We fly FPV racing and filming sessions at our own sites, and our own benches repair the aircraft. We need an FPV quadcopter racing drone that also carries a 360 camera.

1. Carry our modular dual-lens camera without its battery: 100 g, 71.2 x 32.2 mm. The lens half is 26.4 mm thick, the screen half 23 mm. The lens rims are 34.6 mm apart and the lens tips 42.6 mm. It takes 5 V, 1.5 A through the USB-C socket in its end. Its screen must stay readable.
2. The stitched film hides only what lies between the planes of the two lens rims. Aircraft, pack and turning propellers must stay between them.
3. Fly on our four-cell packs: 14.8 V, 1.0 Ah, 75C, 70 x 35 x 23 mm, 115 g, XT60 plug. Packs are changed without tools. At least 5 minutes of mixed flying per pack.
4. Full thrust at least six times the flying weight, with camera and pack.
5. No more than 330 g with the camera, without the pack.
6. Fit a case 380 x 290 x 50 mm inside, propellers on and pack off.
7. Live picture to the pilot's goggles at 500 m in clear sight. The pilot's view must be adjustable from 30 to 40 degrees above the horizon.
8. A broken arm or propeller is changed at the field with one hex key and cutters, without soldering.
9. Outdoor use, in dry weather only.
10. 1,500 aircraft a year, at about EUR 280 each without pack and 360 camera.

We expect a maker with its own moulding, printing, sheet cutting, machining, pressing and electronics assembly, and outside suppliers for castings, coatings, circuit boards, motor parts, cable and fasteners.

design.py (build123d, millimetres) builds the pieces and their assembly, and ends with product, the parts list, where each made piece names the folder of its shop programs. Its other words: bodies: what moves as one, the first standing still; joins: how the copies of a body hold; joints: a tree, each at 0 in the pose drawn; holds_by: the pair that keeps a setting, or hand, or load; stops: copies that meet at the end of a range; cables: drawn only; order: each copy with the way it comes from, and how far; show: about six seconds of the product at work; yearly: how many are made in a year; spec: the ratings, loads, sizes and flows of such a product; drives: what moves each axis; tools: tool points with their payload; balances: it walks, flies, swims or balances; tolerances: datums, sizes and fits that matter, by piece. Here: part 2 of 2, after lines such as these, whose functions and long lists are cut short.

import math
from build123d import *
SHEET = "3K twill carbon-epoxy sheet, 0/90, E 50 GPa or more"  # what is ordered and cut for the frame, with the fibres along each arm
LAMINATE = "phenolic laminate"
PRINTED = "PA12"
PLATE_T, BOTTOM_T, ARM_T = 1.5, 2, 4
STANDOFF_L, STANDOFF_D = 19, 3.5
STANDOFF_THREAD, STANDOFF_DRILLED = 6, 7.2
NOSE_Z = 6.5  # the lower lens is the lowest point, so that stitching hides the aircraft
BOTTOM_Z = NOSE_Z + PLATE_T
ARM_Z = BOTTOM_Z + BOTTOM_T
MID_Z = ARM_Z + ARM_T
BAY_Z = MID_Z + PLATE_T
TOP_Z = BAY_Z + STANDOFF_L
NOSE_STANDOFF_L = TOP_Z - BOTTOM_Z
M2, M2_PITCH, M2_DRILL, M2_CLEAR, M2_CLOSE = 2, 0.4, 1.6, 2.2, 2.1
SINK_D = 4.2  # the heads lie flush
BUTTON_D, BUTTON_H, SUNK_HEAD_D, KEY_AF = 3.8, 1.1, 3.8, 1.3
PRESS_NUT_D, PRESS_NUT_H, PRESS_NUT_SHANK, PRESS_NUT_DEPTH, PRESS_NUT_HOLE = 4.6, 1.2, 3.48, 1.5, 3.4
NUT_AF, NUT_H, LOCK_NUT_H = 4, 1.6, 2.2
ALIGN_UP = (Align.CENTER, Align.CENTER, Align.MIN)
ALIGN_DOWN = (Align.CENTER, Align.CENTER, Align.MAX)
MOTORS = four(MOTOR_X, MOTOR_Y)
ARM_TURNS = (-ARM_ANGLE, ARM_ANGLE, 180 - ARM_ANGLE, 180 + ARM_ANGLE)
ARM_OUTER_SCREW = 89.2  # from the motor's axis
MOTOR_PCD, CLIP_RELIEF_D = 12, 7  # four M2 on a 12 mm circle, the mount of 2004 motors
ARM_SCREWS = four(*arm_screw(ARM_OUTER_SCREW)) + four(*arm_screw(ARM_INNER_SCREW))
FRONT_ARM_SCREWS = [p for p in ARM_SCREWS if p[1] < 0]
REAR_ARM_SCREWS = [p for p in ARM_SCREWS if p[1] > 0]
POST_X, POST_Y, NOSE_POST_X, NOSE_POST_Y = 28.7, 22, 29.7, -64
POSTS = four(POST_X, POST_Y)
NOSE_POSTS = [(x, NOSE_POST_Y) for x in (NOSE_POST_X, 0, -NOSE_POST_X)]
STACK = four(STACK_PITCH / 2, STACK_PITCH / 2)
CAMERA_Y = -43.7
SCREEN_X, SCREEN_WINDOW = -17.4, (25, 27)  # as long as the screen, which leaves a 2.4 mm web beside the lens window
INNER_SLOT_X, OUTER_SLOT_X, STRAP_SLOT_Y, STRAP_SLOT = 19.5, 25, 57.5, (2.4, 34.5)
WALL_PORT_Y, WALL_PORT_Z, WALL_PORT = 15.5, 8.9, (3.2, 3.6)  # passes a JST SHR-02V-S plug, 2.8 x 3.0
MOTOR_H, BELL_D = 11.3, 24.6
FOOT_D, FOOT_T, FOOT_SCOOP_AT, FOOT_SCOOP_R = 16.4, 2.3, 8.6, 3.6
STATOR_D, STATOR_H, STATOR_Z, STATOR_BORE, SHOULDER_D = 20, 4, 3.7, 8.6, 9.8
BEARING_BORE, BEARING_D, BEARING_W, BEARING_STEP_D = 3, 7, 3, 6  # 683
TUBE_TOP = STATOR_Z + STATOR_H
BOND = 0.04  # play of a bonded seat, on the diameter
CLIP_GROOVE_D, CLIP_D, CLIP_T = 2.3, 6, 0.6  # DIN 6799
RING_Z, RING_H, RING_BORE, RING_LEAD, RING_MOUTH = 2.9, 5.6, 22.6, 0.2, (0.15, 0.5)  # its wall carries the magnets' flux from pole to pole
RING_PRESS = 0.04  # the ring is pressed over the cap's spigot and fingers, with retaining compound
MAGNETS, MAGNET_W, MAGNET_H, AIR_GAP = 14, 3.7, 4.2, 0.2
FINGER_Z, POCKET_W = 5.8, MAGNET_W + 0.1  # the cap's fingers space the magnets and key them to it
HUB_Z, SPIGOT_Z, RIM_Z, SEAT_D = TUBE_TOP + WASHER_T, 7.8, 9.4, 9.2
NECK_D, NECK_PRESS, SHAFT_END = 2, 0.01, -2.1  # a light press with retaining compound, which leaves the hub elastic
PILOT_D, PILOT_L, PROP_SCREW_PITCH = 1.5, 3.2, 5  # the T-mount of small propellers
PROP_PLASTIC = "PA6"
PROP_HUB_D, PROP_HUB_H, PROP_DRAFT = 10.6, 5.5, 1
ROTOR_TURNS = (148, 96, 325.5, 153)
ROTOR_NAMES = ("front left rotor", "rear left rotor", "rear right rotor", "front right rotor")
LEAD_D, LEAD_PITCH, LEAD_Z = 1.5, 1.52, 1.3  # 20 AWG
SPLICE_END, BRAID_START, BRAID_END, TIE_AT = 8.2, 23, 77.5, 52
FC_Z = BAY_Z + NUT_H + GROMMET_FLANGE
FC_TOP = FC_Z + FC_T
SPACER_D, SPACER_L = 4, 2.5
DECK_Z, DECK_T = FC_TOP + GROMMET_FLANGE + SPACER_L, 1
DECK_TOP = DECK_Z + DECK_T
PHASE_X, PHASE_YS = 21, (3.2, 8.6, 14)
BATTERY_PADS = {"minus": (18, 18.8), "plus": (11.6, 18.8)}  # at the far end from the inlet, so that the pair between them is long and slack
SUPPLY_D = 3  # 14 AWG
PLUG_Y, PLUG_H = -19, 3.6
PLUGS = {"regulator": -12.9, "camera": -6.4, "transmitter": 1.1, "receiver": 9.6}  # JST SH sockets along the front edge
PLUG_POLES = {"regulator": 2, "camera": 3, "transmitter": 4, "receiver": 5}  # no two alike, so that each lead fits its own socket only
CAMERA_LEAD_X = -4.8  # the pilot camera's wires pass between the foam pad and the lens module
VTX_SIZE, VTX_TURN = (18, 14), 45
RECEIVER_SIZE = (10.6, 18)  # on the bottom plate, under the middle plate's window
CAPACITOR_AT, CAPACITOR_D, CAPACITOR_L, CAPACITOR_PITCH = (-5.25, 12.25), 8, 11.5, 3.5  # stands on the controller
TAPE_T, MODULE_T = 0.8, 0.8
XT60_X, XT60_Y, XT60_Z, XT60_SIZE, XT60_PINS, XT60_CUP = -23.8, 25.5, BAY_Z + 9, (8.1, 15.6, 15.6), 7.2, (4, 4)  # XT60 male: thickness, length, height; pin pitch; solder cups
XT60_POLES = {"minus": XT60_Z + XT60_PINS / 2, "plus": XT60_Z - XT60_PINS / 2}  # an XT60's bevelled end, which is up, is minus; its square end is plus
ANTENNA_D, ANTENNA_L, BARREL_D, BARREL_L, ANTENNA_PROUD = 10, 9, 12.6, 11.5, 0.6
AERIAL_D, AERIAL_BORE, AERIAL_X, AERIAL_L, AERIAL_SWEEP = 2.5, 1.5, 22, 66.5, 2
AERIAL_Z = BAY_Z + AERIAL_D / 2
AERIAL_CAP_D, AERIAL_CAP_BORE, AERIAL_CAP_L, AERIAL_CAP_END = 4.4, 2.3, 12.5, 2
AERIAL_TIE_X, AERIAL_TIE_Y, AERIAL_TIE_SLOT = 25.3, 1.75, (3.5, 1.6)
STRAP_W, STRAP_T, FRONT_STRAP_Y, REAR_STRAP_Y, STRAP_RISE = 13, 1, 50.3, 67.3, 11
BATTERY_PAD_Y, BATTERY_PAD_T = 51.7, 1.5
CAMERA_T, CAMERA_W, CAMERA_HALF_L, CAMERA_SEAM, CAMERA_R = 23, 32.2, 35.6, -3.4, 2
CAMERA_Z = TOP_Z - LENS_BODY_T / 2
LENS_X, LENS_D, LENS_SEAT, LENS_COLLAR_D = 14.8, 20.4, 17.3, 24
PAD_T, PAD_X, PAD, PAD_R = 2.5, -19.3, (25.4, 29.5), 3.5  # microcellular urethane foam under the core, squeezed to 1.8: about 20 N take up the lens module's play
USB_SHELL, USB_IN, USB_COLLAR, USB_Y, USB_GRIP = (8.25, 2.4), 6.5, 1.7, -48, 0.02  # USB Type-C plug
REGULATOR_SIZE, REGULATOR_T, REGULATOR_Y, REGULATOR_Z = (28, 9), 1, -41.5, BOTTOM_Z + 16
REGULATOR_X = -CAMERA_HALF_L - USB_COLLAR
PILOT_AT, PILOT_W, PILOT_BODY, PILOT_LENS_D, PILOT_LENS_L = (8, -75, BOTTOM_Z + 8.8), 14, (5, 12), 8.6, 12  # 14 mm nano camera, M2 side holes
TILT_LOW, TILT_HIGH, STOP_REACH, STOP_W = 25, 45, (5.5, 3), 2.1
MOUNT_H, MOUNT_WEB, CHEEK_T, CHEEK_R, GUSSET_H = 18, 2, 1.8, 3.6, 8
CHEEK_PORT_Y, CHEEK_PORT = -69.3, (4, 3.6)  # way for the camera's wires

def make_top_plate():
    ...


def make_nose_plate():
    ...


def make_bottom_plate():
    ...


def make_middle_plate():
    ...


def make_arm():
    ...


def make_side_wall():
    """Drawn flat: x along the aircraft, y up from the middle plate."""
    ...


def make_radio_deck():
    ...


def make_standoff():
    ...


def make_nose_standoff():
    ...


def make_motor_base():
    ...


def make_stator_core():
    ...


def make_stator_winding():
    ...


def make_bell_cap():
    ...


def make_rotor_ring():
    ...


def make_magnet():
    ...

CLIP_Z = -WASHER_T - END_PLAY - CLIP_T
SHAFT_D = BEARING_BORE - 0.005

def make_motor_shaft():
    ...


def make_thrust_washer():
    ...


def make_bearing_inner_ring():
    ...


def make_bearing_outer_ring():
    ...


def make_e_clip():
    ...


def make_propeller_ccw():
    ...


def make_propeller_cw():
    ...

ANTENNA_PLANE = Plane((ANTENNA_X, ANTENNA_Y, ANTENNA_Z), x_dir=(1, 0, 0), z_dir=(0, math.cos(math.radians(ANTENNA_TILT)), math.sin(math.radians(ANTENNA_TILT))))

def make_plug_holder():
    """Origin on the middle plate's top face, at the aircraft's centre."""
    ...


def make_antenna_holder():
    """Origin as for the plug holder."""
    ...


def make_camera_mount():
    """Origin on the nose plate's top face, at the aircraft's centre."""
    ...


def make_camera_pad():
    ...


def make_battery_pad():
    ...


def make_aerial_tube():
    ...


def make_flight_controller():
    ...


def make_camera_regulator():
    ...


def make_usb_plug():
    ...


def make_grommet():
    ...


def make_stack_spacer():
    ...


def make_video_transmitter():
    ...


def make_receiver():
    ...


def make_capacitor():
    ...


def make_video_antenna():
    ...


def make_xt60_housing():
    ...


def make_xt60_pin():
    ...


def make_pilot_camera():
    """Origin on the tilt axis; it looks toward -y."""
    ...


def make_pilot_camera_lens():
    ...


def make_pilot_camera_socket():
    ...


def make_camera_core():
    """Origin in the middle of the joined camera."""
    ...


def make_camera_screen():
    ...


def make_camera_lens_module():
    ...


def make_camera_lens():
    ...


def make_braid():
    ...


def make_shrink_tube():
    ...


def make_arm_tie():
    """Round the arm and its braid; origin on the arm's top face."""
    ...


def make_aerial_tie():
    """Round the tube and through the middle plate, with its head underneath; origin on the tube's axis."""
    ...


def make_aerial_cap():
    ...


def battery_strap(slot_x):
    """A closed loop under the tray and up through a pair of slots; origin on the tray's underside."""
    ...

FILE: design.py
def make_front_battery_strap():
    return battery_strap(INNER_SLOT_X)  # the inner slots keep it out of the battery plug's way


def make_battery_strap():
    return battery_strap(OUTER_SLOT_X)


def screw(length, head):
    """An M2 socket screw from its head's outline, which runs from the shank to the axis."""
    with BuildPart() as body:
        with BuildSketch(Plane.XZ):
            with BuildLine():
                Polyline(head[-1], (0, -length), (M2 / 2 - 0.2, -length), (M2 / 2, 0.2 - length), *head[:2])
                ThreePointArc(*head[1:4]) if len(head) == 5 else Polyline(*head[1:-1])
                Line(*head[-2:])
            make_face()
        revolve(axis=Axis.Z)
        with BuildSketch(Plane.XY.offset(head[-1][1])):
            RegularPolygon(KEY_AF / 2, 6, major_radius=False)
        extrude(amount=-0.8, mode=Mode.SUBTRACT)
    return body.part


def make_button_screw(length):
    return screw(length, [(M2 / 2, 0), (BUTTON_D / 2, 0), (1.55, 0.7), (0.9, BUTTON_H), (0, BUTTON_H)])


def make_countersunk_screw(length):
    return screw(length, [(M2 / 2, -SINK_D / 2 + M2 / 2), (SUNK_HEAD_D / 2, (SUNK_HEAD_D - SINK_D) / 2), (SUNK_HEAD_D / 2, 0), (0, 0)])


def make_nut():
    with BuildPart() as nut:
        with BuildSketch():
            RegularPolygon(NUT_AF / 2, 6, major_radius=False)
        extrude(amount=NUT_H)
        Hole(M2 / 2)
    return nut.part


def make_lock_nut():
    with BuildPart() as nut:
        add(make_nut())
        with Locations((0, 0, NUT_H)):
            Cone(1.9, 1.6, LOCK_NUT_H - NUT_H, align=ALIGN_UP)
        Hole(M2 / 2)
    return nut.part


def make_press_nut():
    with BuildPart() as nut:
        Cylinder(PRESS_NUT_D / 2, PRESS_NUT_H, align=ALIGN_UP)
        chamfer(nut.edges().sort_by(Axis.Z)[-1], 0.2)
        Cylinder(PRESS_NUT_SHANK / 2, PRESS_NUT_DEPTH, align=ALIGN_DOWN)
        Hole(M2 / 2)
    return nut.part


# ================================================================ Places

DOWN = Rot(180, 0, 0)
ARMS = [Pos(x, y, MID_Z) * Rot(0, 0, turn) for (x, y), turn in zip(MOTORS, ARM_TURNS)]  # on each arm's top face, x outward
ROTORS = [Pos(x, y, MID_Z) * Rot(0, 0, turn) for (x, y), turn in zip(MOTORS, ROTOR_TURNS)]
BEARING_ZS = (0, TUBE_TOP - BEARING_W)
WALLS = [Plane((x - PLATE_T / 2, 0, BAY_Z), x_dir=(0, 1, 0), z_dir=(1, 0, 0)).location for x in (POST_X, -POST_X)]
AERIALS = [Pos(x, 0, AERIAL_Z) * Rot(0, 0, turn) * Pos(-POST_X, 0, 0) for x, turn in ((POST_X, AERIAL_SWEEP), (-POST_X, 180 - AERIAL_SWEEP))]
XT60 = Plane((XT60_X, XT60_Y, XT60_Z), x_dir=(1, 0, 0), z_dir=(0, -1, 0)).location
REGULATOR = Plane((REGULATOR_X, REGULATOR_Y, REGULATOR_Z), x_dir=(0, 1, 0), z_dir=(-1, 0, 0)).location
CAMERA = Pos(0, CAMERA_Y, CAMERA_Z)
PILOT = Pos(PILOT_AT) * Rot(-TILT_LOW, 0, 0)
VTX = Pos(0, 0, DECK_TOP) * Rot(0, 0, VTX_TURN)
SCREW_L = {"camera": 4, "motor": 6, "standoff": 6, "top": 6, "propeller": 8, "rear arm": 8, "front arm": 10, "stack": 15}

if __name__ == "__main__":
    arm, wall, post, nose_post = make_arm(), make_side_wall(), make_standoff(), make_nose_standoff()
    base, core, winding, cap, rotor_ring = make_motor_base(), make_stator_core(), make_stator_winding(), make_bell_cap(), make_rotor_ring()
    magnet, shaft, washer, clip = make_magnet(), make_motor_shaft(), make_thrust_washer(), make_e_clip()
    inner_ring, outer_ring = make_bearing_inner_ring(), make_bearing_outer_ring()
    prop_ccw, prop_cw = make_propeller_ccw(), make_propeller_cw()
    braid, shrink, arm_tie = make_braid(), make_shrink_tube(), make_arm_tie()
    aerial, aerial_cap, aerial_tie = make_aerial_tube(), make_aerial_cap(), make_aerial_tie()
    grommet, spacer, nut, press_nut, pin, lens = make_grommet(), make_stack_spacer(), make_nut(), make_press_nut(), make_xt60_pin(), make_camera_lens()
    lock_nut = make_lock_nut()
    button, sunk = {use: make_button_screw(length) for use, length in SCREW_L.items()}, make_countersunk_screw(SCREW_L["top"])
    assembly = Compound(children=[
        Pos(0, 0, MID_Z) * make_middle_plate(),  # Middle plate-1
        Pos(0, 0, BOTTOM_Z) * make_bottom_plate(),  # Bottom plate-1
        Pos(0, 0, NOSE_Z) * make_nose_plate(),  # Nose plate-1
        Pos(0, 0, TOP_Z) * make_top_plate(),  # Top plate-1
        *[at * Pos(0, 0, -ARM_T) * arm for at in ARMS],  # Arm
        *[at * wall for at in WALLS],  # Side wall
        *[Pos(x, y, BAY_Z) * post for x, y in POSTS],  # Standoff
        *[Pos(x, y, BOTTOM_Z) * nose_post for x, y in NOSE_POSTS],  # Nose standoff
        *[Pos(x, y, BAY_Z) * press_nut for x, y in ARM_SCREWS],  # Press nut
        *[Pos(x, y, NOSE_Z) * DOWN * button["front arm"] for x, y in FRONT_ARM_SCREWS],  # Front arm screw
        *[Pos(x, y, BOTTOM_Z) * DOWN * button["rear arm"] for x, y in REAR_ARM_SCREWS],  # Rear arm screw
        *[Pos(x, y, MID_Z) * DOWN * sunk for x, y in POSTS],  # Standoff screw
        *[Pos(x, y, NOSE_Z) * DOWN * button["standoff"] for x, y in NOSE_POSTS],  # Nose standoff screw
        *[Pos(x, y, TOP_Z + PLATE_T) * sunk for x, y in POSTS + NOSE_POSTS],  # Top screw
        *[at * base for at in ARMS],  # Motor base
        *[at * core for at in ARMS],  # Stator core
        *[at * winding for at in ARMS],  # Stator winding
        *[at * Pos(0, 0, z) * outer_ring for at in ARMS for z in BEARING_ZS],  # Bearing outer ring
        *[at * Pos(0, 0, z) * inner_ring for at in ROTORS for z in BEARING_ZS],  # Bearing inner ring
        *[at * shaft for at in ROTORS],  # Motor shaft
        *[at * cap for at in ROTORS],  # Bell cap
        *[at * rotor_ring for at in ROTORS],  # Rotor ring
        *[at * turn * magnet for at in ROTORS for turn in PolarLocations(0, MAGNETS)],  # Magnet
        *[at * Pos(0, 0, z) * washer for at in ROTORS for z in (CLIP_Z + CLIP_T, TUBE_TOP)],  # Thrust washer
        *[at * Pos(0, 0, CLIP_Z) * clip for at in ROTORS],  # E-clip
        *[at * hole * Pos(0, 0, -ARM_T) * DOWN * button["motor"] for at in ARMS for hole in PolarLocations(MOTOR_PCD / 2, 4, 45)],  # Motor screw
        *[at * Pos(0, 0, MOTOR_H) * prop_ccw for at in ROTORS[::2]],  # Propeller CCW
        *[at * Pos(0, 0, MOTOR_H) * prop_cw for at in ROTORS[1::2]],  # Propeller CW
        *[at * Pos(side * PROP_SCREW_PITCH / 2, 0, MOTOR_H + PROP_HUB_H) * button["propeller"] for at in ROTORS for side in (1, -1)],  # Hub screw
        *[at * shrink for at in ARMS],  # Shrink tube
        *[at * braid for at in ARMS],  # Braid
        *[at * Pos(-TIE_AT, 0, 0) * Rot(0, 0, 180 * (k % 2)) * arm_tie for k, at in enumerate(ARMS)],  # Arm tie
        *[Pos(x, y, MID_Z) * DOWN * button["stack"] for x, y in STACK],  # Stack screw
        *[Pos(x, y, BAY_Z) * nut for x, y in STACK],  # Stack nut
        *[Pos(x, y, DECK_TOP) * lock_nut for x, y in STACK],  # Deck nut
        *[Pos(x, y, FC_Z) * grommet for x, y in STACK],  # Grommet
        Pos(0, 0, FC_Z) * make_flight_controller(),  # Flight controller-1
        *[Pos(x, y, DECK_Z - SPACER_L) * spacer for x, y in STACK],  # Stack spacer
        Pos(0, 0, DECK_Z) * make_radio_deck(),  # Radio deck-1
        VTX * make_video_transmitter(),  # Video transmitter-1
        Pos(0, 0, ARM_Z) * make_receiver(),  # Receiver-1
        Pos(*CAPACITOR_AT, FC_TOP) * make_capacitor(),  # Capacitor-1
        *[at * Pos(AERIAL_X, 0, 0) * Rot(0, 90, 0) * aerial for at in AERIALS],  # Aerial tube
        *[at * Pos(AERIAL_X + AERIAL_L + AERIAL_CAP_END, 0, 0) * Rot(0, 90, 0) * aerial_cap for at in AERIALS],  # Aerial cap
        *[at * Pos(AERIAL_TIE_X, 0, 0) * aerial_tie for at in AERIALS],  # Aerial tie
        Pos(0, 0, BAY_Z) * make_plug_holder(),  # Plug holder-1
        XT60 * make_xt60_housing(),  # XT60 battery plug-1
        *[XT60 * Pos(0, side * XT60_PINS / 2, 0) * pin for side in (1, -1)],  # XT60 pin
        Pos(0, 0, BAY_Z) * make_antenna_holder(),  # Antenna holder-1
        ANTENNA_PLANE.location * make_video_antenna(),  # Video antenna-1
        Pos(0, 0, BOTTOM_Z) * make_camera_mount(),  # Camera mount-1
        PILOT * make_pilot_camera(),  # Pilot camera-1
        PILOT * make_pilot_camera_lens(),  # Pilot camera lens-1
        PILOT * make_pilot_camera_socket(),  # Pilot camera socket-1
        *[PILOT * Rot(0, turn, 0) * Pos(0, 0, PILOT_W / 2 + CHEEK_T) * button["camera"] for turn in (90, -90)],  # Tilt screw
        Pos(PAD_X, CAMERA_Y, BOTTOM_Z) * make_camera_pad(),  # Camera pad-1
        CAMERA * make_camera_core(),  # 360 camera core-1
        CAMERA * make_camera_lens_module(),  # 360 camera lens module-1
        CAMERA * Pos(SCREEN_X, 0, CAMERA_T / 2) * make_camera_screen(),  # 360 camera screen-1
        *[CAMERA * Rot(turn, 0, 0) * Pos(LENS_X, 0, LENS_SEAT) * lens for turn in (0, 180)],  # 360 camera lens
        REGULATOR * make_camera_regulator(),  # Camera regulator-1
        REGULATOR * Pos(USB_Y - REGULATOR_Y, 0, 0) * make_usb_plug(),  # USB-C plug-1
        Pos(0, BATTERY_PAD_Y, ARM_Z) * make_battery_pad(),  # Battery pad-1
        Pos(0, FRONT_STRAP_Y, BOTTOM_Z) * make_front_battery_strap(),  # Front battery strap-1
        Pos(0, REAR_STRAP_Y, BOTTOM_Z) * make_battery_strap(),  # Battery strap-1
    ])


# ================================================================ Wiring

def point(place, *xyz):
    return list((place * Pos(*xyz)).position)


def way(place, *xyz):
    return list((place * Pos(*xyz)).position - place.position)


def cable(d, colour, *points, end=None):
    """A wire through (point, direction) pairs on the frame; its end may lie on another body."""
    through = [["frame", list(p), list(Vector(direction).normalized())] for p, direction in points]
    if end:
        through[-1][0] = end
    return {"d": d, "finish": f"{colour} rubber", "through": through}


def motor_leads():
    """Along the arm, up through the wall's notch, and onto the top of the pads at the controller's edge, where an iron reaches them."""
    for at, (x, y) in zip(ARMS, MOTORS):
        sx, sy, inward = math.copysign(1, x), math.copysign(1, y), way(at, -1, 0, 0)
        for k, pad_y in enumerate(PHASE_YS):
            across, swing, top = (k - 1) * LEAD_PITCH * sx * sy, (1.5, 0.8, 0.15)[k], FC_TOP + LEAD_D / 2
            on_arm = [(point(at, -s, across, z), inward) for s, z in ((SPLICE_END, LEAD_Z), (BRAID_START, LEAD_Z), (BRAID_END, LEAD_Z + 0.2))]
            rising = (point(at, -ARM_OUTER_SCREW + 1, across, 3.9), way(at, -1, 0, 0.25))
            notch = ((sx * POST_X, sy * (12.3 + 1.85 * k), BAY_Z + 3.8), (-sx, -sy * (0.85, 0.7, 0.55)[k], 0.42))
            yield cable(LEAD_D, "black", *on_arm, rising, notch, ((sx * PHASE_X, sy * pad_y, top), (-sx, -sy * swing, -0.2)))


def plug(name, pole):
    return (PLUGS[name] + pole - (PLUG_POLES[name] - 1) / 2, PLUG_Y, FC_TOP + PLUG_H), (0, 0, 1)

def signal_wires():
    for k, colour in enumerate(("red", "black", "yellow")):  # pilot camera: under the 360 camera and through the mount's cheek
        x, floor = CAMERA_LEAD_X + 0.9 * (k - 1), BOTTOM_Z + 0.7
        yield cable(0.7, colour, plug("camera", k), ((x, -22.8, FC_TOP + 8), (0, -1, 0)), ((x, -26.5, FC_TOP + 4), (0, 0, -1)), ((x, -26.5, floor + 2.6), (0, 0, -1)),
                    ((x, -29.1, floor), (0, -1, 0)), ((x, -65.5, floor), (0, -1, 0)), ((-0.6, CHEEK_PORT_Y + 0.9 * (k - 1), floor + 0.3), (1, 0, 0)),
                    (point(PILOT, 1.2 - 1.2 * k, 4.4, 1), way(PILOT, 0, 0, 1)), end="pilot camera")
    for k, colour in enumerate(("red", "black", "yellow", "blue")):
        yield cable(0.7, colour, plug("transmitter", k), ((-3 - 0.4 * k, -15.5 + 0.2 * k, DECK_TOP + 3.4 + 0.8 * k), (-1, 0.3, 0)),
                    (point(VTX, -8.9, k - 1.5, TAPE_T + MODULE_T + 1.2), way(VTX, 1, 0, 0)))
    for k, colour in enumerate(("red", "black", "yellow")):  # receiver: round the controller's front edge and down through the middle plate's window
        x, floor = plug("receiver", k)[0][0], BAY_Z + 0.7
        yield cable(0.7, colour, plug("receiver", k), ((x, -21.6, FC_TOP + 6.4), (0, -1, 0)), ((x, -24.2, FC_TOP + PLUG_H), (0, 0, -1)), ((x, -24.2, floor + 2.6), (0, 0, -1)),
                    ((x - 0.8, -21.6, floor), (-0.6, 1, 0)), ((x - 6, -15, floor), (-0.6, 1, 0)), ((x - 8.2, -RECEIVER_SIZE[1] / 2, ARM_Z + 2.3), (0, 1, -0.4)))
    for k, colour in enumerate(("red", "black")):  # regulator: out through the right wall's port
        z = BAY_Z + WALL_PORT_Z + 0.55 - 1.1 * k
        yield cable(0.9, colour, plug("regulator", k), ((-17.9, -18.8 + 2 * k, FC_TOP + 7.8 - 0.6 * k), (-1, 0.2, 0)), ((-POST_X + 1, -WALL_PORT_Y, z), (-1, 0, 0)),
                    ((-POST_X - 3, -WALL_PORT_Y - 0.3, z), (-1, -0.2, 0)), (point(REGULATOR, REGULATOR_SIZE[0] / 2, k - 0.5, REGULATOR_T + 1.5), (0, -1, 0)))


def aerials():
    yield cable(1.1, "black", (point(VTX, 8.3, 0, TAPE_T + MODULE_T + 1.2), way(VTX, 1, 0, 0)), ((14, 8, DECK_TOP + 3.4), (1, 0, 0)), ((23.5, 13, DECK_TOP), (0.35, 1, -0.55)),
                (point(ANTENNA_PLANE.location, 0, 0, -ANTENNA_L), ANTENNA_PLANE.z_dir))
    for side, tube in zip((1, -1), AERIALS):  # receiver: up through the window and along the middle plate into the tubes
        yield cable(0.8, "grey", ((side, RECEIVER_SIZE[1] / 2, ARM_Z + 2.3), (0, 1, 0)), ((4.2 * side, 12.2, ARM_Z + 3.4), (side, 0, 0.4)), ((7.3 * side, 7.5, BAY_Z + 0.3), (0.2 * side, -1, 0.3)),
                    *((point(tube, along, 0, 0), way(tube, 1, 0, 0)) for along in (AERIAL_X - 7, AERIAL_X, AERIAL_X + AERIAL_L - 2)))


def supply_wires():
    """Each lead arches over the controller's rear edge, so that the board floats free of the inlet. Red is on the XT60's square end."""
    x, y = XT60_X + XT60_CUP[0] / 2, XT60_Y - XT60_CUP[1] + 1
    yield cable(SUPPLY_D, "red", ((x - 0.6, y, XT60_POLES["plus"] + 1.4), (1, -0.3, 0.8)), ((-8, 19.6, FC_TOP + 8), (1, -0.1, 0.15)), ((2, 19, FC_TOP + 8.6), (1, 0, -0.05)),
                ((*BATTERY_PADS["plus"], FC_TOP), (0.15, 0, -1)))
    yield cable(SUPPLY_D, "black", ((x, y, XT60_POLES["minus"]), (1, 0, 0.3)), ((-8, y + 0.3, FC_TOP + 10.6), (1, 0, 0.05)), ((7, y - 0.5, FC_TOP + 10.4), (1, -0.15, -0.1)),
                ((*BATTERY_PADS["minus"], FC_TOP), (0.1, -0.1, -1)))


# ================================================================ Product

def copies(name, count, first=1):
    return [f"{name}-{k}" for k in range(first, first + count)]


def thread(male, start, end):
    return {"male": male, "d": M2, "pitch": M2_PITCH, "from": list(start), "to": list(end)}


def made(name, material, finish, **more):
    return {name: {"folder": name.lower().replace(" ", "_"), "material": material, "finish": finish, **more}}


def bought(name, what, material, finish, grams=None, **more):
    return {name: {"bought": what, "material": material, "finish": finish, **({"grams": grams} if grams else {}), **more}}


def button_screw(name, use, grade="10.9, thread lock", finish="blackened steel"):
    return bought(name, f"button head socket screw M2x{SCREW_L[use]}, {grade}", "steel", finish, threads=[thread(True, (0, 0, 0), (0, 0, -SCREW_L[use]))])


def put(names, *direction, travel=20, **more):
    return {"put": [names] if isinstance(names, str) else names, **({"from": list(direction), "travel": travel} if direction else {}), **more}


def sunk_screw(name):
    length = SCREW_L["top"]
    return bought(name, f"countersunk socket screw M2x{length}, DIN 7991, thread lock", "steel", "blackened steel", threads=[thread(True, (0, 0, (M2 - SINK_D) / 2), (0, 0, -length))])


def rotor_copies(n):
    return [f"Motor shaft-{n}", f"Bell cap-{n}", f"Rotor ring-{n}", f"E-clip-{n}", f"Propeller {'CCW' if n % 2 else 'CW'}-{(n + 1) // 2}", *copies("Magnet", MAGNETS, MAGNETS * (n - 1) + 1),
            *(c for name in ("Bearing inner ring", "Thrust washer", "Hub screw") for c in copies(name, 2, 2 * n - 1))]


def motor_joins(n):
    yield [f"Stator core-{n}", f"Motor base-{n}", "glue"]
    yield [f"Motor shaft-{n}", f"Bell cap-{n}", "press"]
    yield [f"Rotor ring-{n}", f"Bell cap-{n}", "press"]
    yield [f"E-clip-{n}", f"Motor shaft-{n}", "snap"]
    yield from ([c, f"Rotor ring-{n}", "glue"] for c in copies("Magnet", MAGNETS, MAGNETS * (n - 1) + 1))
    yield from ([c, f"Motor base-{n}", "press"] for c in copies("Bearing outer ring", 2, 2 * n - 1))
    yield from ([f"Arm tie-{n}", f"{name}-{n}", "tie"] for name in ("Arm", "Braid"))


def motor_steps(n):
    bearing = lambda k: [f"Bearing outer ring-{k}", f"Bearing inner ring-{k}"]
    return [  # each bell, once its glue has set, is spun and balanced to G6.3 (0.017 g mm) with putty on the ring's ledge under the magnets
        {"group": f"bell {n}", "steps": [put(f"Bell cap-{n}"), put(f"Motor shaft-{n}", 0, 0, -1), put(f"Rotor ring-{n}", 0, 0, -1),
                                         put(copies("Magnet", MAGNETS, MAGNETS * (n - 1) + 1), 0, 0, -1), put(f"Thrust washer-{2 * n}", 0, 0, -1)]},
        {"group": f"motor {n}", "steps": [put(f"Motor base-{n}"), put(bearing(2 * n - 1), 0, 0, -1), put(bearing(2 * n), 0, 0, 1), put([f"Stator core-{n}", f"Stator winding-{n}"], 0, 0, 1),
                                          put(f"@bell {n}", 0, 0, 1), put(f"Thrust washer-{2 * n - 1}", 0, 0, -1), put(f"E-clip-{n}", *way(ROTORS[n - 1], -1, 0, 0))]},
        put(f"@motor {n}", 0, 0, 1)]


CARBON, BLACK, BLUE = "#403d41 plastic", "#161618 plastic", "#1a6fd6 plastic"
CAMERA_360 = "modular dual-lens 360 camera without its battery, 5 V 1.5 A"
PILOT_CAMERA = "nano FPV camera, 1/3 inch CMOS, 1200 lines, 165 deg, 5 V 0.1 A"
STATOR = "wound stator 2004 for a brushless outrunner motor, 12 teeth, 3000 KV, 14.8 V 20 A"
XT60_PLUG = "XT60 male connector, 60 A, inlet for the 14.8 V 1.0 Ah flight pack"
NUMBERS = (1, 2, 3, 4)
STRAPS = ["Front battery strap-1", "Battery strap-1"]

product = {
    "name": "FPV quadcopter drone",
    "yearly": 1500,
    "balances": True,
    "pieces": {
        **{k: v for name in ("Top plate", "Nose plate", "Bottom plate", "Middle plate", "Side wall", "Radio deck") for k, v in made(name, LAMINATE, CARBON, stock=SHEET).items()},
        **made("Arm", LAMINATE, "#28272a plastic", stock=SHEET),
        **{k: v for name, length in (("Standoff", STANDOFF_L), ("Nose standoff", NOSE_STANDOFF_L)) for k, v in made(
            name, "aluminium 6061-T6", "black anodised", threads=[thread(False, (0, 0, 0), (0, 0, STANDOFF_THREAD)), thread(False, (0, 0, length), (0, 0, length - STANDOFF_THREAD))]).items()},
        **made("Motor base", "aluminium 7075-T6", "dark grey anodised",
               threads=[thread(False, point(at, 0, 0, 0), point(at, 0, 0, FOOT_T)) for at in PolarLocations(MOTOR_PCD / 2, 4, 45)]),
        **made("Bell cap", "aluminium 7075-T6", "dark grey anodised",
               threads=[thread(False, (x, 0, MOTOR_H), (x, 0, HUB_Z)) for x in (PROP_SCREW_PITCH / 2, -PROP_SCREW_PITCH / 2)]),
        **made("Rotor ring", "free-cutting steel 11SMnPb30", "chrome"),
        **made("Motor shaft", "stainless steel 420", "stainless steel"),
        **made("Propeller CCW", PROP_PLASTIC, "#a9a7ad clear plastic"),
        **made("Propeller CW", PROP_PLASTIC, "#a9a7ad clear plastic"),
        **made("Camera mount", PRINTED, BLACK),
        **made("Plug holder", PRINTED, BLACK),
        **made("Antenna holder", PRINTED, BLACK),
        **made("Camera pad", "foam", "black foam"),
        **made("Battery pad", "rubber EPDM", "black rubber"),
        **made("Aerial tube", "PA6", BLACK),
        **made("Flight controller", "FR4", "black"),
        **made("Camera regulator", "FR4", "black"),
        **bought("Stator core", STATOR, "electrical steel", "dark grey steel", 4.3),
        **bought("Stator winding", STATOR, "copper", "copper", 2.9),
        **bought("Magnet", f"neodymium arc magnet N52SH, {MAGNET_W} x {MAGNET_H} x {(RING_BORE - STATOR_D) / 2 - AIR_GAP:.1f}", "neodymium", "nickel", 0.126),
        **bought("Bearing outer ring", "BEARING 683", "bearing steel", "steel", 0.22),
        **bought("Bearing inner ring", "BEARING 683", "bearing steel", "steel", 0.1),
        **bought("Thrust washer", "brass shim washer 3.1 x 4.3 x 0.3", "brass", "brass"),
        "E-clip": {"bought": f"DIN6799 {CLIP_GROOVE_D}"},
        **button_screw("Motor screw", "motor"),
        **sunk_screw("Standoff screw"),
        **button_screw("Nose standoff screw", "standoff"),
        **button_screw("Front arm screw", "front arm"),
        **button_screw("Rear arm screw", "rear arm"),
        **button_screw("Stack screw", "stack"),
        **button_screw("Hub screw", "propeller", "A2, nylon patch", "stainless steel"),
        **button_screw("Tilt screw", "camera", "A2, nylon patch", "stainless steel"),
        **sunk_screw("Top screw"),
        **bought("Press nut", "broaching press nut M2, for laminates", "steel", "blackened steel", threads=[thread(False, (0, 0, PRESS_NUT_H), (0, 0, -PRESS_NUT_DEPTH))]),
        "Stack nut": {"bought": "ISO4032 M2"},
        "Deck nut": {"bought": "ISO10511 M2"},  # self-locking, as it bears on the soft grommets
        **bought("Grommet", "silicone damping grommet M2, for a 3 mm hole", "silicone", "blue rubber"),
        **bought("Stack spacer", "nylon spacer M2 x 2.5", "PA6", BLACK),
        **bought("Video transmitter", "5.8 GHz video transmitter module, 25 to 350 mW, 5 V 0.45 A, on foam tape", "FR4", "tin", 1.7),
        **bought("Video antenna", "5.8 GHz circular-polarised antenna with U.FL lead", "ABS", "#2ea6ee plastic", 1.2),
        **bought("Receiver", "2.4 GHz diversity receiver module, uninverted SBUS, 5 V 0.03 A, sleeved, on foam tape", "FR4", BLACK, 1.6),
        **bought("Capacitor", "low-ESR electrolytic capacitor 220 uF 35 V, 8 x 11.5", "aluminium", "#1c2f7a plastic", 1),
        **bought("XT60 battery plug", XT60_PLUG, "PA6", "#f0a818 plastic", 1.4),
        **bought("XT60 pin", XT60_PLUG, "brass", "gold", 1),
        **bought("USB-C plug", "USB Type-C plug, upright, with four through-hole shell legs, 5 V 3 A", "stainless steel", "nickel", 0.5),
        **bought("Pilot camera", PILOT_CAMERA, "aluminium", "aluminium", 1,
                 threads=[thread(False, (side * PILOT_W / 2, 0, 0), (side * (PILOT_W / 2 - 3.2), 0, 0)) for side in (1, -1)]),
        **bought("Pilot camera lens", PILOT_CAMERA, "ABS", BLACK, 0.8),
        **bought("Pilot camera socket", PILOT_CAMERA, "PA6", "white plastic", 0.2),
        **bought("360 camera core", CAMERA_360, "PC", "#2c2b30 plastic", 40),
        **bought("360 camera lens module", CAMERA_360, "PC", "#38373d plastic", 55),
        **bought("360 camera screen", CAMERA_360, "glass", "#05070c plastic", 1),
        **bought("360 camera lens", CAMERA_360, "glass", "#0c0a0d plastic", 2),
        **bought("Braid", "braided PET cable sleeve 4 mm", "fabric", BLUE, 0.25),
        **bought("Shrink tube", "heat-shrink tube 4 mm", "rubber", "black rubber"),
        **bought("Arm tie", "cable tie 2.5 x 100, nylon, 80 N", "pa66", "#28b9ee plastic", 0.15, flexible=True),
        **bought("Aerial tie", "miniature nylon cable tie, 2.5 wide, cut flush", "pa66", "#28b9ee plastic", 0.1),
        **bought("Aerial cap", "vinyl end cap 2.5 x 12", "rubber", "#2f7fe0 plastic"),
        **bought("Front battery strap", f"hook-and-loop battery strap {STRAP_W} x 160 with slotted head", "fabric", "black fabric", 1.7),
        **bought("Battery strap", f"hook-and-loop battery strap {STRAP_W} x 180 with slotted head", "fabric", "black fabric", 1.9),
    },
    "bodies": {"frame": [], **{name: rotor_copies(n) for n, name in zip(NUMBERS, ROTOR_NAMES)},
               "pilot camera": ["Pilot camera-1", "Pilot camera lens-1", "Pilot camera socket-1", *copies("Tilt screw", 2)]},
    "joins": [
        *(join for n in NUMBERS for join in motor_joins(n)),
        *([c, "Middle plate-1", "press"] for c in copies("Press nut", 8)),
        *([c, "Flight controller-1", "snap"] for c in copies("Grommet", 4)),
        ["Video transmitter-1", "Radio deck-1", "glue"], ["Receiver-1", "Bottom plate-1", "glue"],  # both lie on foam tape
        ["Capacitor-1", "Flight controller-1", "solder"],
        *([f"Aerial tie-{n}", c, "tie"] for n in (1, 2) for c in (f"Aerial tube-{n}", "Middle plate-1")),
        *([f"Aerial cap-{n}", f"Aerial tube-{n}", "press"] for n in (1, 2)),
        *([c, "Bottom plate-1", "tie"] for c in STRAPS),  # looped through the tray's slots and closed hook on loop
        ["Antenna holder-1", "Standoff-2", "press"], ["Video antenna-1", "Antenna holder-1", "press"],
        ["Plug holder-1", "Standoff-3", "press"], ["XT60 battery plug-1", "Plug holder-1", "glue"],  # the bond takes the pull of unplugging
        ["Camera mount-1", "Nose standoff-1", "press"], ["Camera mount-1", "Nose standoff-2", "press"],
        ["Camera pad-1", "Nose plate-1", "glue"], ["Battery pad-1", "Bottom plate-1", "glue"],
        *([c, "360 camera lens module-1", "glue"] for c in copies("360 camera lens", 2)), ["360 camera screen-1", "360 camera core-1", "glue"],  # bonded in the bought camera
        ["USB-C plug-1", "Camera regulator-1", "solder"], ["USB-C plug-1", "360 camera core-1", "press"],  # the socket's springs hold the plug
    ],
    "joints": [
        *({"name": name, "type": "hinge", "on": "frame", "moves": name, "at": [x, y, MID_Z + STATOR_Z], "axis": [0, 0, 1]} for name, (x, y) in zip(ROTOR_NAMES, MOTORS)),
        {"name": "camera tilt", "type": "hinge", "on": "frame", "moves": "pilot camera", "at": list(PILOT_AT), "axis": [-1, 0, 0], "range": [0, TILT_HIGH - TILT_LOW],
         "holds_by": ["Pilot camera-1", "Camera mount-1"]},  # 25 to 45 degrees above the horizon; the two screws draw the cheeks onto the camera
    ],
    "stops": [{"joint": "camera tilt", "at": end, "between": ["Pilot camera-1", "Camera mount-1"]} for end in (0, TILT_HIGH - TILT_LOW)],
    "tolerances": {  # the seats that carry the rotor hold its 0.2 air gap within 0.09, and its end play between 0.03 and 0.3
        "Motor base": {"general": "ISO 2768-fK", "datums": [[0, SHOULDER_D / 2 - 0.5, 0], [0, 0, BEARING_W / 2]],
                       "features": [*({"at": [0, 0, z + BEARING_W / 2], "size": "H6", "position": 0.02, "ra": 0.8} for z in BEARING_ZS),
                                    {"at": [(STATOR_BORE - BOND) / 2, 0, STATOR_Z + STATOR_H / 2], "size": "h7", "position": 0.02},
                                    *({"at": [(BEARING_STEP_D + BEARING_D) / 4, 0, z], "place": 0.02} for z in (BEARING_W, TUBE_TOP - BEARING_W))]},
        "Bell cap": {"general": "ISO 2768-fK", "datums": [[0, SEAT_D / 2 - 1, MOTOR_H], [0, 0, RIM_Z]],
                     "features": [{"at": [0, 0, RIM_Z], "size": "H5", "ra": 0.8}, {"at": [(RING_BORE + RING_PRESS) / 2, 0, SPIGOT_Z + RING_LEAD], "size": "h6", "position": 0.02}]},
        "Rotor ring": {"general": "ISO 2768-fK", "datums": [[BELL_D / 2 - RING_LEAD, 0, RING_Z + RING_H], [0, 0, FINGER_Z]], "features": [{"at": [0, 0, FINGER_Z], "size": "H6", "ra": 1.6}]},
        "Motor shaft": {"general": "ISO 2768-fK", "datums": [[(SHAFT_D + NECK_D) / 4, 0, HUB_Z], [SHAFT_D / 2, 0, STATOR_Z]],
                        "features": [{"at": [SHAFT_D / 2, 0, STATOR_Z], "size": "h5", "ra": 0.4}, {"at": [NECK_D / 2, 0, RIM_Z], "size": "h5", "position": 0.01, "ra": 0.4},
                                     {"at": [(SHAFT_D + CLIP_GROOVE_D) / 4, 0, CLIP_Z], "place": 0.03}]},
    },
    # 3.2 mN m per ampere: 8 A lasting, 19 A at the peak; 28,000 rpm with the propeller on
    "drives": [{"joint": name, "by": [f"Stator core-{n}", f"Rotor ring-{n}"], "rated": 0.025, "peak": 0.06, "speed": 168000, "brake": False} for n, name in zip(NUMBERS, ROTOR_NAMES)],
    "tools": [{"on": "Bottom plate-1", "at": [0, BATTERY_PAD_Y, ARM_Z], "payload_kg": 0.115}],
    # Rails
    #   VBAT 14.8 V, 9 A mean, capped by the flight controller at 60 A in bursts of seconds: pack > XT60 (plus at its square end) > 14 AWG pair, 200 C > shunts > controller and capacitor.
    #     It has a TVS and no fuse, which would drop the aircraft. Pulling the XT60 isolates; the radio link arms and stops the motors.
    #   9 V 0.05 A, from the controller's linear regulator: four gate drivers.
    #   5 V 2 A, from the controller's converter: pilot camera and transmitter.
    #   4.6 V 0.33 A, through one diode from that converter and another from USB: receiver and the 3.3 V regulator. USB reaches nothing else.
    #   3.3 V 0.3 A: processors, display chip, inertial sensor, current amplifier.
    #   VBAT 0.6 A, behind a 1 A fuse on the controller: the camera regulator, which gives the 360 camera 5 V 1.5 A through its USB-C socket.
    # Loads
    #   Each motor, 19 A at most: its own 35 A bridge on the controller, three 20 AWG leads, 200 C, along the arm; position by back-EMF, braking by the bridge.
    #   Pilot camera: 5 V, ground, video. Transmitter: 5 V, ground, video, control; coax to the antenna. Receiver: 4.6 V, ground, SBUS; two aerials, open at their tips.
    #   Plugs: regulator 2 poles, pilot camera 3, transmitter 4, receiver 5, of which the last two stay empty and key it.
    "cables": [*supply_wires(), *motor_leads(), *signal_wires(), *aerials()],
    "order": [
        put("Middle plate-1"),
        put(copies("Press nut", 8), 0, 0, 1),
        put(copies("Standoff", 4), 0, 0, 1),
        put(copies("Standoff screw", 4), 0, 0, -1),
        put(copies("Stack screw", 4), 0, 0, -1),
        put(copies("Stack nut", 4), 0, 0, 1),
        put(copies("Aerial tube", 2), 0, 0, 1),
        put(copies("Aerial tie", 2), in_place="tied"),
        put("Aerial cap-1", 1, 0, 0), put("Aerial cap-2", -1, 0, 0),
        put(copies("Arm", 4), 0, 0, -1),
        put("Bottom plate-1", 0, 0, -1),
        put(copies("Rear arm screw", 4), 0, 0, -1),
        put("Nose plate-1", 0, 0, -1),
        put(copies("Front arm screw", 4), 0, 0, -1),
        put("Receiver-1", 0, 0, 1),
        *(step for n in NUMBERS for step in motor_steps(n)),
        put(copies("Motor screw", 16), 0, 0, -1),
        put(copies("Shrink tube", 4), in_place="threaded"),
        put(copies("Braid", 4), in_place="threaded"),
        put(copies("Arm tie", 4), in_place="tied"),
        {"group": "controller", "steps": [put("Flight controller-1"), put("Capacitor-1", 0, 0, 1), put(copies("Grommet", 4), 0, 0, 1)]},
        put("@controller", 0, 0, 1),
        # the XT60 gets its two leads on the bench; they and the motors' leads are then soldered to the controller from above
        {"group": "inlet", "steps": [put("Plug holder-1"), put(["XT60 battery plug-1", *copies("XT60 pin", 2)], 0, 1, 0, travel=25)]},
        put("@inlet", 0, 0, 1, travel=25),
        put(copies("Stack spacer", 4), 0, 0, 1),
        put("Radio deck-1", 0, 0, 1),
        put(copies("Deck nut", 4), 0, 0, 1),
        put("Video transmitter-1", 0, 0, 1),
        {"group": "antenna", "steps": [put("Antenna holder-1"), put("Video antenna-1", *ANTENNA_PLANE.z_dir)]},
        put("@antenna", 0, 0, 1, travel=25),
        put(copies("Side wall", 2), 0, 0, 1, travel=25),
        {"group": "nose", "steps": [put("Camera mount-1"), put("Nose standoff-1", 0, 0, 1, travel=30), put("Nose standoff-2", 0, 0, 1, travel=30),
                                    put(["Pilot camera-1", "Pilot camera lens-1", "Pilot camera socket-1"], 0, 0, 1),
                                    put("Tilt screw-1", 1, 0, 0), put("Tilt screw-2", -1, 0, 0)]},
        put("@nose", 0, 0, 1, travel=30),
        put("Nose standoff-3", 0, 0, 1),
        put(copies("Nose standoff screw", 3), 0, 0, -1),
        put(["Camera pad-1", "Battery pad-1"], 0, 0, 1, travel=30),
        put(["360 camera core-1", "360 camera lens module-1", "360 camera screen-1", *copies("360 camera lens", 2)], 0, 0, 1, travel=40),
        {"group": "regulator", "steps": [put("Camera regulator-1"), put("USB-C plug-1", 1, 0, 0)]},
        put("@regulator", -1, 0, 0, travel=10),
        put("Top plate-1", 0, 0, 1),
        put(copies("Top screw", 7), 0, 0, 1),
        put(STRAPS, in_place="threaded"),
        put(copies("Propeller CCW", 2) + copies("Propeller CW", 2), 0, 0, 1),
        put(copies("Hub screw", 8), 0, 0, 1),
    ],
    "show": [
        {"move": {"camera tilt": TILT_HIGH - TILT_LOW}, "seconds": 1},
        {"move": {name: 360 * (-1) ** k for k, name in enumerate(ROTOR_NAMES)}, "seconds": 1.5},
        {"move": {name: 2520 * (-1) ** k for k, name in enumerate(ROTOR_NAMES)}, "seconds": 3, "steady": True},
        {"move": {"camera tilt": 0}, "seconds": 0.8},
    ],
    "spec": {"grams": 294, "volts": 14.8, "watts": 130, "run_hours": 0.11, "rpm": 28000, "use": "outdoor"},
}
